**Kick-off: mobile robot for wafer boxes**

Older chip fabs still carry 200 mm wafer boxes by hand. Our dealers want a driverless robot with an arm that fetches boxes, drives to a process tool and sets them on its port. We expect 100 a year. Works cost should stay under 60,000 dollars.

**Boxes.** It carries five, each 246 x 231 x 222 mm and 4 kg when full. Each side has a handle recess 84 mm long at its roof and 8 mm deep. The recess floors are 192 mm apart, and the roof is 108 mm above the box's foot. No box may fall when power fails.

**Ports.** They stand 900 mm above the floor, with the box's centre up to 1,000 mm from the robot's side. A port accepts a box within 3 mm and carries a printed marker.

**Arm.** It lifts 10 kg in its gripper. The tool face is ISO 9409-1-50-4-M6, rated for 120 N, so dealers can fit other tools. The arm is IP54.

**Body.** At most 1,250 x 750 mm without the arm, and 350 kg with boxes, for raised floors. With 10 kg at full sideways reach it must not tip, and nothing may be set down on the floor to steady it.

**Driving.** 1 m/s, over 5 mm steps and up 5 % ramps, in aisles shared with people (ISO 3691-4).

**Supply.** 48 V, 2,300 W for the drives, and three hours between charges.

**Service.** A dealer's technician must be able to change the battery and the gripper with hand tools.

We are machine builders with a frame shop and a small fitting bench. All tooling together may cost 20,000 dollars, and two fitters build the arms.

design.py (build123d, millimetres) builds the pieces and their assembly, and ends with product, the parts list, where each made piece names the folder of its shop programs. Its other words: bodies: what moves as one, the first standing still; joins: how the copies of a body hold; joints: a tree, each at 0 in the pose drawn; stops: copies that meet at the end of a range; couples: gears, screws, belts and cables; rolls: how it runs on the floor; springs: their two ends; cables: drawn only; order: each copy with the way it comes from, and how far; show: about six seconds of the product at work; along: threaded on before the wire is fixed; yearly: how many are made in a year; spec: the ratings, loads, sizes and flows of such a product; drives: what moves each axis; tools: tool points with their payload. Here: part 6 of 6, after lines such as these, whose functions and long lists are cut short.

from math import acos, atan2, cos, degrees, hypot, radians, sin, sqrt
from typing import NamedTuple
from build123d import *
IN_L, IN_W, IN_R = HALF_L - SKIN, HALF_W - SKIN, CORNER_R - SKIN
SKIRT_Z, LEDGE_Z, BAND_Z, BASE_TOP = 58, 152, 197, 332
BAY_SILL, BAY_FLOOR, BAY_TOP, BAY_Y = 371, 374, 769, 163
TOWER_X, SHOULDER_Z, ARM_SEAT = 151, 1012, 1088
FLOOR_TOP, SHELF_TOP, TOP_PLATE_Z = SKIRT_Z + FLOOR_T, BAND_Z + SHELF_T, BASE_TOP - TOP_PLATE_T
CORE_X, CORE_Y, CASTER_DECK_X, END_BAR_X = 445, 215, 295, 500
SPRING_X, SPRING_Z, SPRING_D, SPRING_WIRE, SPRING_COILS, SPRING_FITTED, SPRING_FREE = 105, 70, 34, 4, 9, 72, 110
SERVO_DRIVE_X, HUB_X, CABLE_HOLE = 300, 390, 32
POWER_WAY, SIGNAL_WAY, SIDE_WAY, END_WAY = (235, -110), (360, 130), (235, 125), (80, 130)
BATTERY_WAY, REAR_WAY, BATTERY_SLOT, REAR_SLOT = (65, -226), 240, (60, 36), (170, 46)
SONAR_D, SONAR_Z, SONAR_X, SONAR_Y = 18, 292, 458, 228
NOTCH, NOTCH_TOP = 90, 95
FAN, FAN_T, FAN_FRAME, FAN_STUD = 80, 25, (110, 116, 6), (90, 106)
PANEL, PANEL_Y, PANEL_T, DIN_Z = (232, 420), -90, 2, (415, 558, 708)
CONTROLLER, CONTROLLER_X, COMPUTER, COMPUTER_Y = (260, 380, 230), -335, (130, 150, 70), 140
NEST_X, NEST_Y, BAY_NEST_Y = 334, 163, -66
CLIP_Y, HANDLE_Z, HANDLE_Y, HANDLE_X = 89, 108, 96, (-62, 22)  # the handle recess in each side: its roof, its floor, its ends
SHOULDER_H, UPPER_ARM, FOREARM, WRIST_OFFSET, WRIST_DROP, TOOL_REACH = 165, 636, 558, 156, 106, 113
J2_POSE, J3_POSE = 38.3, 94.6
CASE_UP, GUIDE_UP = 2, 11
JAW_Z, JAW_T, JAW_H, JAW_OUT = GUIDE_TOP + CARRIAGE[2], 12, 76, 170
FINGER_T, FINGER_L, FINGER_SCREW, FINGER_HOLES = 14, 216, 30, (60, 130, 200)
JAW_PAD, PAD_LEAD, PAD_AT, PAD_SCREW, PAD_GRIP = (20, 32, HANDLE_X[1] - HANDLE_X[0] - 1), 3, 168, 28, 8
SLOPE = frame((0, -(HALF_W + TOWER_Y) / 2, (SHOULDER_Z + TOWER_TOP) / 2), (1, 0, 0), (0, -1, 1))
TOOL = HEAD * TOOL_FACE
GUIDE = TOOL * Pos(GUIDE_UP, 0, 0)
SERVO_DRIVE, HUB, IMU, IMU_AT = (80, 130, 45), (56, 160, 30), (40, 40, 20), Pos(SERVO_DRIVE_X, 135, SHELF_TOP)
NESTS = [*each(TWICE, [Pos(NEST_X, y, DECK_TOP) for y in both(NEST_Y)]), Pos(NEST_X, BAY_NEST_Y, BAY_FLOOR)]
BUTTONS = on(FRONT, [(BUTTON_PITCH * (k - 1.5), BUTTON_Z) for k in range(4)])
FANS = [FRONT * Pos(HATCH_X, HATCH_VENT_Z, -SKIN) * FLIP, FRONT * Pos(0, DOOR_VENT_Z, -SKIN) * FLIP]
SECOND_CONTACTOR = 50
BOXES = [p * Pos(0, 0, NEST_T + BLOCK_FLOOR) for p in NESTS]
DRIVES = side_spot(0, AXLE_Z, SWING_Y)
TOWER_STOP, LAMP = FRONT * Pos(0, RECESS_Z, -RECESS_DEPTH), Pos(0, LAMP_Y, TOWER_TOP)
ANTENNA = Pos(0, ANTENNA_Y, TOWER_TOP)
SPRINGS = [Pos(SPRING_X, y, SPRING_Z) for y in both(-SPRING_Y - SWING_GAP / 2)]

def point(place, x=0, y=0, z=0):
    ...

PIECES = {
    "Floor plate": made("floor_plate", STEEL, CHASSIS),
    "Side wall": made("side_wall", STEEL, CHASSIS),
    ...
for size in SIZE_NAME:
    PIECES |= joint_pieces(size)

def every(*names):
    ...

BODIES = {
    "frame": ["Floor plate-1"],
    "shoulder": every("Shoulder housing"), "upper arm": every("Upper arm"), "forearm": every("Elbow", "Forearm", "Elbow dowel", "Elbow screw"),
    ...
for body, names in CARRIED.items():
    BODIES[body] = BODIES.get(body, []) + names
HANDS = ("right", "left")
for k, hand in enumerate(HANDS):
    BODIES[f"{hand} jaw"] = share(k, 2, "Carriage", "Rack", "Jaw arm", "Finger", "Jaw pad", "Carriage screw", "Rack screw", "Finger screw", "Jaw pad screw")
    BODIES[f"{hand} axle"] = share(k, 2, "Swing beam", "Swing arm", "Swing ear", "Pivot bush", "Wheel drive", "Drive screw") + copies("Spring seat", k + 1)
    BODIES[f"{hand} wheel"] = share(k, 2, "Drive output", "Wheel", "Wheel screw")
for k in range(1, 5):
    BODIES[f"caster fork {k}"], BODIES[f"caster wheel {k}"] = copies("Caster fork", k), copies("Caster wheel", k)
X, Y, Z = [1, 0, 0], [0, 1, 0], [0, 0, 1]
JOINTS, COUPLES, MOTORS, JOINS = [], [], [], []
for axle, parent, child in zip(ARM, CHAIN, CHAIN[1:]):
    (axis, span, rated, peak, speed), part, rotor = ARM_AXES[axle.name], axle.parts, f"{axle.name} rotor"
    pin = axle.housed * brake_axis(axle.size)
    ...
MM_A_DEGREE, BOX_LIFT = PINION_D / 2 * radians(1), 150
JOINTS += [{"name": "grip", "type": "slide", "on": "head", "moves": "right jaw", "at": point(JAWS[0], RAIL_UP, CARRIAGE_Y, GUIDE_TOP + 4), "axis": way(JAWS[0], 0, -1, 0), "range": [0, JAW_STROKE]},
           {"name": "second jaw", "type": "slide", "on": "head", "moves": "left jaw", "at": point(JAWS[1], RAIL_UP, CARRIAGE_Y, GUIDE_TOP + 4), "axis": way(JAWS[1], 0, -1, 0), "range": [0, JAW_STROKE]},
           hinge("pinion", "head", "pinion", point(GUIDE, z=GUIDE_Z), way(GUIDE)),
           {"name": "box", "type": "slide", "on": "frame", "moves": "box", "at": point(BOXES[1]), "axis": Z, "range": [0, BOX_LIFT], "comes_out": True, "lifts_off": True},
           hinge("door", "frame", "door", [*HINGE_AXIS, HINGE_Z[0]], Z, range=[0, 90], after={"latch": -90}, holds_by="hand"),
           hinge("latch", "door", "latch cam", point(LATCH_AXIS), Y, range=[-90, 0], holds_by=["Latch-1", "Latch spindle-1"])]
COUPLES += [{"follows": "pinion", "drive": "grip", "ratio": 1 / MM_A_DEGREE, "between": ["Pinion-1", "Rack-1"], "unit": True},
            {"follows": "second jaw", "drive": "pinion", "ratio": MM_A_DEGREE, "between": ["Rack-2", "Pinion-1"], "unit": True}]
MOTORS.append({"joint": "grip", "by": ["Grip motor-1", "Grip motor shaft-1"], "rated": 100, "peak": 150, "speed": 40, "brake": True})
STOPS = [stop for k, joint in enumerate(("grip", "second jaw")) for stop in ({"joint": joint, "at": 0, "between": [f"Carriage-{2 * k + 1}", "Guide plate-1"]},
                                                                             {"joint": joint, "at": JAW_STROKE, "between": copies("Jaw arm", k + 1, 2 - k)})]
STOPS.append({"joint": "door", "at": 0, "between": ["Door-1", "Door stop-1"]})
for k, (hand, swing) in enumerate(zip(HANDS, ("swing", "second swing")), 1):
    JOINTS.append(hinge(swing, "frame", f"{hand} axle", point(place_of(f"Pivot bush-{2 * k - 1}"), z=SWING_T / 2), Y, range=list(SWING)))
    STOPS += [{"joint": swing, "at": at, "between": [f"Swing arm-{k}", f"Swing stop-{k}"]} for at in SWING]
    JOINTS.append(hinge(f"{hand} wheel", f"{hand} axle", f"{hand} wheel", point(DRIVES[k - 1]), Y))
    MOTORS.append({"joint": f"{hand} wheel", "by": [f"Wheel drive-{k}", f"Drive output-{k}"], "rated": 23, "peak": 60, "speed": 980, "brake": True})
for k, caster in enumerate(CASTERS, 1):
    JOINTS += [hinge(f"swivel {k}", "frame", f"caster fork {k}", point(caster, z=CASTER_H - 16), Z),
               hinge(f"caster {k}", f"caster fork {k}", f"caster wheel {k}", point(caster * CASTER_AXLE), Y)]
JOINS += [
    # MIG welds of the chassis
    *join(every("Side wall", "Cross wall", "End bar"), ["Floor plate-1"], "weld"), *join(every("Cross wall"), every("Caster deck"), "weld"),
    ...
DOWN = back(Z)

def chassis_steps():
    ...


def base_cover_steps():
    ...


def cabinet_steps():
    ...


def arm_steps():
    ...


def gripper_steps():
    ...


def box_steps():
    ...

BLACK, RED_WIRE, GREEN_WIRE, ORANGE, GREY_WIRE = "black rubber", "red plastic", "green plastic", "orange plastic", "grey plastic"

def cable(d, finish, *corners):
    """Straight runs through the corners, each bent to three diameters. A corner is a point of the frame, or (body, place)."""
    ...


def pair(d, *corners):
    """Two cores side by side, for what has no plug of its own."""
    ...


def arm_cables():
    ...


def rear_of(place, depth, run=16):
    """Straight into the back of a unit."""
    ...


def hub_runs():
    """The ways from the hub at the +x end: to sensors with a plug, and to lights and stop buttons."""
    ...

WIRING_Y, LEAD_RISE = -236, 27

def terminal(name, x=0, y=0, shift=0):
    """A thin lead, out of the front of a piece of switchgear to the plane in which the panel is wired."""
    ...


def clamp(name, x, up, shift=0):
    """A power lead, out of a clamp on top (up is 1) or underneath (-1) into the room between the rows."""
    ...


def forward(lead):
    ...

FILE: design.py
def body_cables():
    (sensors, switched), drive_top, hub_top, cables = hub_runs(), SHELF_TOP + SERVO_DRIVE[2], SHELF_TOP + HUB[2], []
    for s in (1, -1):
        turned = lambda run: [(s * x, s * y, z) for x, y, z in run]
        cables += [cable(3, GREY_WIRE, *turned(run)) for run in sensors] + [core for run in switched for core in pair(1.8, *turned(run))]
        cables.append(cable(4, GREEN_WIRE, *turned((x, 0, SHELF_TOP + 12) for x in (HUB_X - HUB[0] / 2, SERVO_DRIVE_X + SERVO_DRIVE[0] / 2))))
    cables.append(cable(3, GREY_WIRE, (HUB_X - HUB[0] / 2, 60, SHELF_TOP + 12), (HUB_X - 50, 90, SHELF_TOP + 40), point(IMU_AT, z=IMU[2] + 25), point(IMU_AT, z=IMU[2])))
    lane, high, battery_top = PANEL[0] / 2 + 16, SONAR_Z, SHELF_TOP + 95
    for k, s in enumerate((1, -1)):
        socket = [(f"{HANDS[k]} axle", DRIVES[k] * Pos(0, y, -158)) for y in (42, 90)]
        cables.append(cable(8, ORANGE, *socket, *((s * x, s * y, z) for x, y, z in ((*POWER_WAY, 160), (*POWER_WAY, high), (SERVO_DRIVE_X, -45, high), (SERVO_DRIVE_X, -45, drive_top)))))
        trunk = lambda start, x: start + [(s * lane, WIRING_Y, start[-1][2]), (s * lane, 0, 450), (s * x, REAR_WAY, 450), (s * x, REAR_WAY, high), (s * 186, REAR_WAY, high), (s * 186, 150, high)]
        cables += [cable(d, finish, *trunk(start, slot), (s * x, s * y, high), (s * x, s * y, z)) for d, finish, start, slot, (x, y, z) in (
            (7, RED_WIRE, forward(clamp("Power fuses", 42 * s, -1)), 74, (SERVO_DRIVE_X, 45, drive_top)),
            (6, GREY_WIRE, terminal("Fuse block", 25 * s, -12), 63, (HUB_X - 17, 70, hub_top)),
            (5, GREEN_WIRE, terminal("Safety controller", 20 * s, -25), 53, (HUB_X + 17, 72, hub_top)),
            (5, GREEN_WIRE, terminal("Network switch", 8 * s, -20), 44, (HUB_X - 17, 50, hub_top)),
            (4, BLACK, terminal("Fuse block", 34 * s, -4), 35, (SERVO_DRIVE_X - 15, 20, drive_top)),
            (3, BLACK, terminal("Release switch", 5 * s, -15), 27, (SERVO_DRIVE_X + 15, 20, drive_top)))]
        charger = [(SIDE_WAY[0] - 8, -IN_W + 14, 85), (NOTCH / 2 + 4, -IN_W + 14, 85)]
        below = [(POWER_WAY[0] - 9, POWER_WAY[1], high), (POWER_WAY[0] - 9, POWER_WAY[1], SIDE_WAY[1]), (SIDE_WAY[0] - 8, -CORE_Y - 20, SIDE_WAY[1]), *charger]
        cables.append(cable(8.5, RED_WIRE, *trunk(forward(clamp("Power fuses", 24 * s, -1)), 16), *((s * x, s * y, z) for x, y, z in below)))
    for x, finish in ((9, RED_WIRE), (-9, BLACK)):
        lead = clamp("Isolator", x, -1)
        cables.append(cable(7, finish, *((BATTERY_WAY[0] + x, BATTERY_WAY[1], z) for z in (battery_top, lead[-1][2])), *lead[::-1]))
    links = [(7, RED_WIRE, clamp("Isolator", 9, 1), clamp("Contactor", 10, -1, SECOND_CONTACTOR)), (7, RED_WIRE, clamp("Contactor", 10, 1, SECOND_CONTACTOR), clamp("Contactor", -10, 1)),
             (7, RED_WIRE, clamp("Contactor", -10, -1), clamp("Power fuses", -6, 1)), (7, BLACK, clamp("Isolator", -9, 1), clamp("Power fuses", 36, 1)),
             (7, RED_WIRE, forward(clamp("Contactor", -10, -1, SECOND_CONTACTOR)), forward(clamp("Power fuses", -60, 1))),
             (4, RED_WIRE, forward(clamp("Power fuses", 6, -1)), forward(clamp("Converter", 20, -1))), (4, RED_WIRE, clamp("Converter", -25, 1), clamp("Fuse block", 30, -1)),
             (3, RED_WIRE, forward(clamp("Power fuses", 60, -1)), terminal("Precharge relay", 0, -20)), (3, RED_WIRE, terminal("Precharge relay", -6, 20), terminal("Contactor", 10, -20)),
             *((3, BLACK, terminal("Fuse block", x, 15), terminal(name, 0, y)) for x, name, y in ((-30, "Safety controller", -32), (-5, "Network switch", -32), (30, "Radio", -32), (18, "Release switch", 15))),
             *((3, BLACK, terminal("Safety controller", x, -10), end) for x, end in ((-10, terminal("Contactor", 15, 22)), (10, terminal("Contactor", 15, 22, SECOND_CONTACTOR)), (25, terminal("Precharge relay", 6, 20)))),
             (4, GREEN_WIRE, terminal("Safety controller", 22, 10), terminal("Network switch", 0, 10)), (4, GREEN_WIRE, terminal("Network switch", 0, 28), terminal("Radio", 0, 28))]
    cables += [cable(d, finish, *a, *b[::-1]) for d, finish, a, b in links]
    aside = lambda start, s, *rest: start + [(s * lane, WIRING_Y, start[-1][2]), *rest]
    controller = lambda y, z: [(-lane, y, z), (CONTROLLER_X + CONTROLLER[0] / 2, y, z)]
    computer = lambda y: [(lane, y, BASE_TOP + 30), (COMPUTER[1] / 2, y, BASE_TOP + 30)]
    cables += [cable(d, finish, *corners) for d, finish, corners in (
        (8.5, RED_WIRE, aside(forward(clamp("Power fuses", -6, -1)), -1, *controller(-120, 470))), (5, GREY_WIRE, aside(terminal("Fuse block", -25, -15), -1, *controller(-20, 530))),
        (4, BLACK, aside(terminal("Fuse block", -25, 5), -1, *controller(20, 530))), (4, GREEN_WIRE, aside(terminal("Safety controller", -25, 10), -1, *controller(-100, 530))),
        (4, GREEN_WIRE, aside(terminal("Network switch", 0, -10), -1, *controller(-60, 530))), (4, GREEN_WIRE, aside(terminal("Network switch", 8, 0), 1, *computer(COMPUTER_Y - 45))),
        (4, BLACK, aside(terminal("Fuse block", 15, 0), 1, *computer(COMPUTER_Y + 45))),
        (4, GREEN_WIRE, aside([(*BATTERY_WAY, z) for z in (battery_top, 380)], 1, *computer(COMPUTER_Y - 30))),
        (5, BLACK, clamp("Radio", 0, 1) + rear_of(ANTENNA, 20, 70)),
        (3, BLACK, aside(terminal("Fuse block", -15, 0), -1, point(FANS[0], 70, 0, 20), point(FANS[0], FAN / 2, 0, 20))),
        (3, BLACK, terminal("Fuse block", 34, -18) + [(30, WIRING_Y, 620), (95, -245, 620), ("door", FANS[1] * Pos(70, 30, 22)), ("door", FANS[1] * Pos(FAN / 2, 30, 22))]),
        (5, GREY_WIRE, terminal("Fuse block", 5, 15) + [(75, -225, 780), (75, -200, 960), *rear_of(SLOPE * Pos(40, 0), 28, 30)]),
        (4, GREEN_WIRE, terminal("Network switch", -8, 20) + [(60, -225, 780), (60, -200, 960), *rear_of(SLOPE * Pos(20, 0), 28, 30)]))]
    console = [rear_of(TOWER_STOP, 40), rear_of(LAMP, 14, 60), *(rear_of(button, 32) for button in BUTTONS)]
    cables += [core for k, end in enumerate(console) for core in pair(1.8, *terminal("Safety controller", 10 * k - 25, 30), (8 * k - 60, -205, 850), *end)]
    for k, nest in enumerate(NESTS):
        x, y, z = nest.position
        behind_liner = [(x, y, z - 22), (x, BAY_Y + 50, z - 22), (x, BAY_Y + 50, 720 if z > BAY_TOP else 420), (lane, BAY_Y + 50, 720 if z > BAY_TOP else 420)]
        run = behind_liner if x > 0 else [(x, y, 720), (-lane, y, 720)]
        cables.append(cable(3, GREY_WIRE, *aside(terminal("Fuse block", 8 * k - 16, -17), 1 if x > 0 else -1, *run[::-1], (x, y, z - 10))))
    return cables


def reach(x, y, z, heading=0, roll=0):
    """The joints that put the tool face there, level; heading 0 points it toward -x."""
    wx, wy = x + TOOL_REACH * cos(radians(heading)), y + TOOL_REACH * sin(radians(heading))
    out, up = sqrt(wx ** 2 + wy ** 2 - WRIST_OFFSET ** 2), z + WRIST_DROP - ARM_SEAT - SHOULDER_H
    j1, span = degrees(atan2(wy, wx) + atan2(WRIST_OFFSET, out)), sqrt(out ** 2 + up ** 2)
    j2 = degrees(atan2(out, up) - acos((UPPER_ARM ** 2 + span ** 2 - FOREARM ** 2) / (2 * UPPER_ARM * span))) - J2_POSE
    j3 = degrees(acos((span ** 2 - UPPER_ARM ** 2 - FOREARM ** 2) / (2 * UPPER_ARM * FOREARM))) - J3_POSE
    return {name: round(v, 2) for name, v in (("J1", j1), ("J2", j2), ("J3", j3), ("J4", -j2 - j3), ("J5", heading - j1), ("J6", roll))}


PICK_X = NEST_X + sum(HANDLE_X) / 2 + JAW_Z + JAW_T + PAD_AT
PICK_Z = BOXES[1].position.Z + HANDLE_Z - GUIDE_UP - JAW_PAD[0] / 2 - 0.2
GRIP_AT = JAW_OUT - FINGER_T - JAW_PAD[1] - HANDLE_Y  # the pads meet the box with 2 of the stroke to spare
SHOW = [{"move": {"roll": 600}, "seconds": 1.2},
        {"move": reach(250, -950, 1200, 60, 90), "seconds": 1.4},  # the camera reads the station's marker
        {"move": reach(PICK_X, -NEST_Y, 1250), "seconds": 1.4},
        *({"move": reach(PICK_X, -NEST_Y, z), "seconds": 0.5} for z in (1080, PICK_Z - 3)),
        {"move": {"grip": GRIP_AT - 0.1}, "seconds": 0.7},
        *({"move": reach(PICK_X, -NEST_Y, PICK_Z + lift) | {"box": lift}, "seconds": 0.12, "steady": True} for lift in range(0, BOX_LIFT + 1, 25))]

product = {
    "name": "Wafer-box handling robot",
    "yearly": 100,
    "pieces": PIECES,
    "bodies": BODIES,
    "joins": JOINS,
    "joints": JOINTS,
    "stops": STOPS,
    "couples": COUPLES,
    "drives": MOTORS,
    "tools": [{"on": "Guide plate-1", "at": point(GUIDE, z=JAW_Z + JAW_T + PAD_AT), "payload_kg": 10}],  # between the jaws' pads; a full box weighs 4
    "springs": [{"copy": f"Spring-{k}", "from": [f"{HANDS[k - 1]} axle", point(at)], "to": ["frame", point(at, z=SPRING_FITTED)]} for k, at in enumerate(SPRINGS, 1)],
    "rolls": {"along": X, "wheels": [[f"{hand} wheel", f"Wheel-{k}"] for k, hand in enumerate(HANDS, 1)] + [[f"caster {k}", f"Caster wheel-{k}"] for k in range(1, 5)]},
    "cables": arm_cables() + body_cables(),
    "order": chassis_steps() + base_cover_steps() + cabinet_steps() + arm_steps() + gripper_steps() + box_steps(),
    "show": SHOW,
    "spec": {"grams": 320000, "volts": 48, "watts": 2300,  # the mass is an estimate, without boxes
             "mates": [["Tool head-1", "PCD 50"]],
             "loads": [{"on": "Tool head-1", "newtons": 130, "way": DOWN, "at": point(TOOL)}, *({"on": pad, "newtons": 50, "way": DOWN} for pad in every("Jaw pad"))]},
}
